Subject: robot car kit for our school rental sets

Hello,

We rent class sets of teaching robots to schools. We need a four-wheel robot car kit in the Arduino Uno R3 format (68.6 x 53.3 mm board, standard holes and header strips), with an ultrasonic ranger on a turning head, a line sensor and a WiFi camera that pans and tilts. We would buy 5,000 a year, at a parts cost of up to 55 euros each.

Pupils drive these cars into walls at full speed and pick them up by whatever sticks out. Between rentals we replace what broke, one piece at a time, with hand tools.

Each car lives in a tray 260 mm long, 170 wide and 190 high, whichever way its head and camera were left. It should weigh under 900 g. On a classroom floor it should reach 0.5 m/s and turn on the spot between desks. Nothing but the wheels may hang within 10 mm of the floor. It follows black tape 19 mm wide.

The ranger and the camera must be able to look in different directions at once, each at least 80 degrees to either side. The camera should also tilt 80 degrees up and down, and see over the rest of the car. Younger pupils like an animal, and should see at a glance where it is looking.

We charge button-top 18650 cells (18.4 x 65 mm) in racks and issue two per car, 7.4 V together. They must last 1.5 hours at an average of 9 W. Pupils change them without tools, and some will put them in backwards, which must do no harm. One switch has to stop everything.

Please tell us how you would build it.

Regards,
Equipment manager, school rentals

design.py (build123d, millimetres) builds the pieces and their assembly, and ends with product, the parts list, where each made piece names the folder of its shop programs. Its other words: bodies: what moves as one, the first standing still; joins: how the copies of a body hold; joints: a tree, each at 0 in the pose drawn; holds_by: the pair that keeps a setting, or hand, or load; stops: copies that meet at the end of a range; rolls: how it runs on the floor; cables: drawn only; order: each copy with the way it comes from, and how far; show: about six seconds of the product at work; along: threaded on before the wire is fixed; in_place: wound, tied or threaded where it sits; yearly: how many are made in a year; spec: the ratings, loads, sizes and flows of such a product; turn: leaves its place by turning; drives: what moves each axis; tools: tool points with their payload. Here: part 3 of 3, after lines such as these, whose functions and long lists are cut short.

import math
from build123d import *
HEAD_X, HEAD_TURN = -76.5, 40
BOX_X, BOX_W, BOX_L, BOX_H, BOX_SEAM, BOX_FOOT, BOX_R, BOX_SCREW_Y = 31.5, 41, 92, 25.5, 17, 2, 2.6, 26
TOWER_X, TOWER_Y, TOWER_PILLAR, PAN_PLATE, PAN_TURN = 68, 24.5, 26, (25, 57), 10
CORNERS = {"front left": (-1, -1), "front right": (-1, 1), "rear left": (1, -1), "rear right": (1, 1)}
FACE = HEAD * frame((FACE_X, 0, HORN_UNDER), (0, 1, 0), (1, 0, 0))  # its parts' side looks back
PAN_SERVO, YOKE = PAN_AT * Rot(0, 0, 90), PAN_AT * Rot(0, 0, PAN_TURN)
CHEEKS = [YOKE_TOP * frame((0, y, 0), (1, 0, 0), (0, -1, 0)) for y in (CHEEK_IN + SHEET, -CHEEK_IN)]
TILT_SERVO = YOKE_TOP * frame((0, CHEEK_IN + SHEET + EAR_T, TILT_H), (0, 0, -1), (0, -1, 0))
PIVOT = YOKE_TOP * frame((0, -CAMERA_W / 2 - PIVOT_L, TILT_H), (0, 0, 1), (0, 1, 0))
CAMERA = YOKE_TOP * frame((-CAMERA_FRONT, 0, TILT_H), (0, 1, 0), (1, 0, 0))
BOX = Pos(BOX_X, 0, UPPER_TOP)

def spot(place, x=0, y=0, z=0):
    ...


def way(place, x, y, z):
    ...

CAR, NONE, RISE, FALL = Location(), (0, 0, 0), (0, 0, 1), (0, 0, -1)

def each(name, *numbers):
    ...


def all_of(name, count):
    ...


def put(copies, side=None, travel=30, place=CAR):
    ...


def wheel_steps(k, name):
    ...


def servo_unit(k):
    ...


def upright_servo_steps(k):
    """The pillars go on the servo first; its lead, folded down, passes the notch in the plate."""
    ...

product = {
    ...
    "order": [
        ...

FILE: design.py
        put("@cat head", RISE), put("Spline screw-1", RISE, 40), put("Four-way plug-3", RISE, 12, FACE),
        {"group": "pan stage", "steps": [put("Pan plate-1"), *upright_servo_steps(2)]},
        put("@pan stage", RISE), put(all_of("Pan plate screw", 2), RISE, 20),
        {"group": "yoke", "steps": [
            put("Yoke base-1"), put("Cross horn-1", RISE, 10), put(all_of("Yoke horn screw", 2), FALL, 10),
            {"group": "tilt stage", "steps": [
                put("Servo cheek-1"), put(servo_unit(3), FALL, 20, TILT_SERVO), put(all_of("Tilt servo nut", 2), FALL, 20, TILT_SERVO), put(all_of("Tilt servo screw", 2), RISE, 15, TILT_SERVO),
                put("Tilt horn-1", RISE, 10, TILT_SERVO), put("Spline screw-3", RISE, 15, TILT_SERVO)]},
            put("@tilt stage", RISE, 10), put("Cheek nut-1", FALL, 10, CHEEKS[0]), put("Cheek screw-1", FALL, 10),
            put("Pivot cheek-1", RISE, 10), put("Cheek nut-2", RISE, 10, CHEEKS[1]), put("Cheek screw-2", FALL, 10)]},
        put("@yoke", RISE, 15), put("Spline screw-2", RISE, 60),
        {"group": "camera", "steps": [
            put("Camera shell-1"), put("Pivot nut-1", RISE, 20, CAMERA),
            {"group": "camera electronics", "steps": [put("Camera board-1"), put("Camera socket-1", RISE, 8, CAMERA), put(["Flex socket-1", "Camera sensor-1"], FALL, 10, CAMERA), put("Camera plug-1", RISE, 10)]},
            put("@camera electronics", RISE, 20, CAMERA), put(all_of("Camera board screw", 2), RISE, 20, CAMERA), put("Camera cover-1", RISE, 10, CAMERA), put(all_of("Camera cover screw", 2), RISE, 10, CAMERA)]},
        {"put": ["@camera"], "path": [way(YOKE, 0, -4, 0), [0, 0, 50]]}, put("Camera horn screw-1", FALL, 20, TILT_SERVO),
        put("Pivot sleeve-1", FALL, 15, PIVOT), put("Pivot screw-1", FALL, 25, PIVOT),
        put([*each("Four-way plug", 1, 2), "Five-way plug-1"], RISE, 15), *(put(plug, RISE, 15) for plug in all_of("Servo plug", 3)),
        put(all_of("Motor plug", 4), (0, 1, 0), 12), put(all_of("Barrel plug", 2), (0, -1, 0), 15),
        *(step for k, name in enumerate(CORNERS, 1) for step in wheel_steps(k, name)),
        put(all_of("Cell", 2), RISE, 25),
        {"put": ["Battery lid-1"], "turn": {"at": spot(BOX, 0, -BOX_L / 2, BOX_SEAM), "axis": [1, 0, 0], "angle": 8}, "path": [[0, 0.8, 0.1], [0, 0, 10], [0, BOX_L, 0]]},
    ],
    "show": [
        {"light": True, "seconds": 0.3},
        {"move": {"roll": 160, "head pan": -HEAD_TURN, "camera pan": -PAN_TURN}, "seconds": 1.4},
        {"move": {"head pan": -110, "camera pan": -60, "camera tilt": 35}, "seconds": 1.2},
        {"move": {"head pan": 30, "camera pan": 45, "camera tilt": -25}, "seconds": 1.6},
        {"move": {"roll": 0, "head pan": 0, "camera pan": 0, "camera tilt": 0}, "seconds": 1.5},
    ],
    "spec": {"grams": 770, "size": [None, 148, None], "volts": 7.4, "watts": 9, "run_hours": 1.5},
}
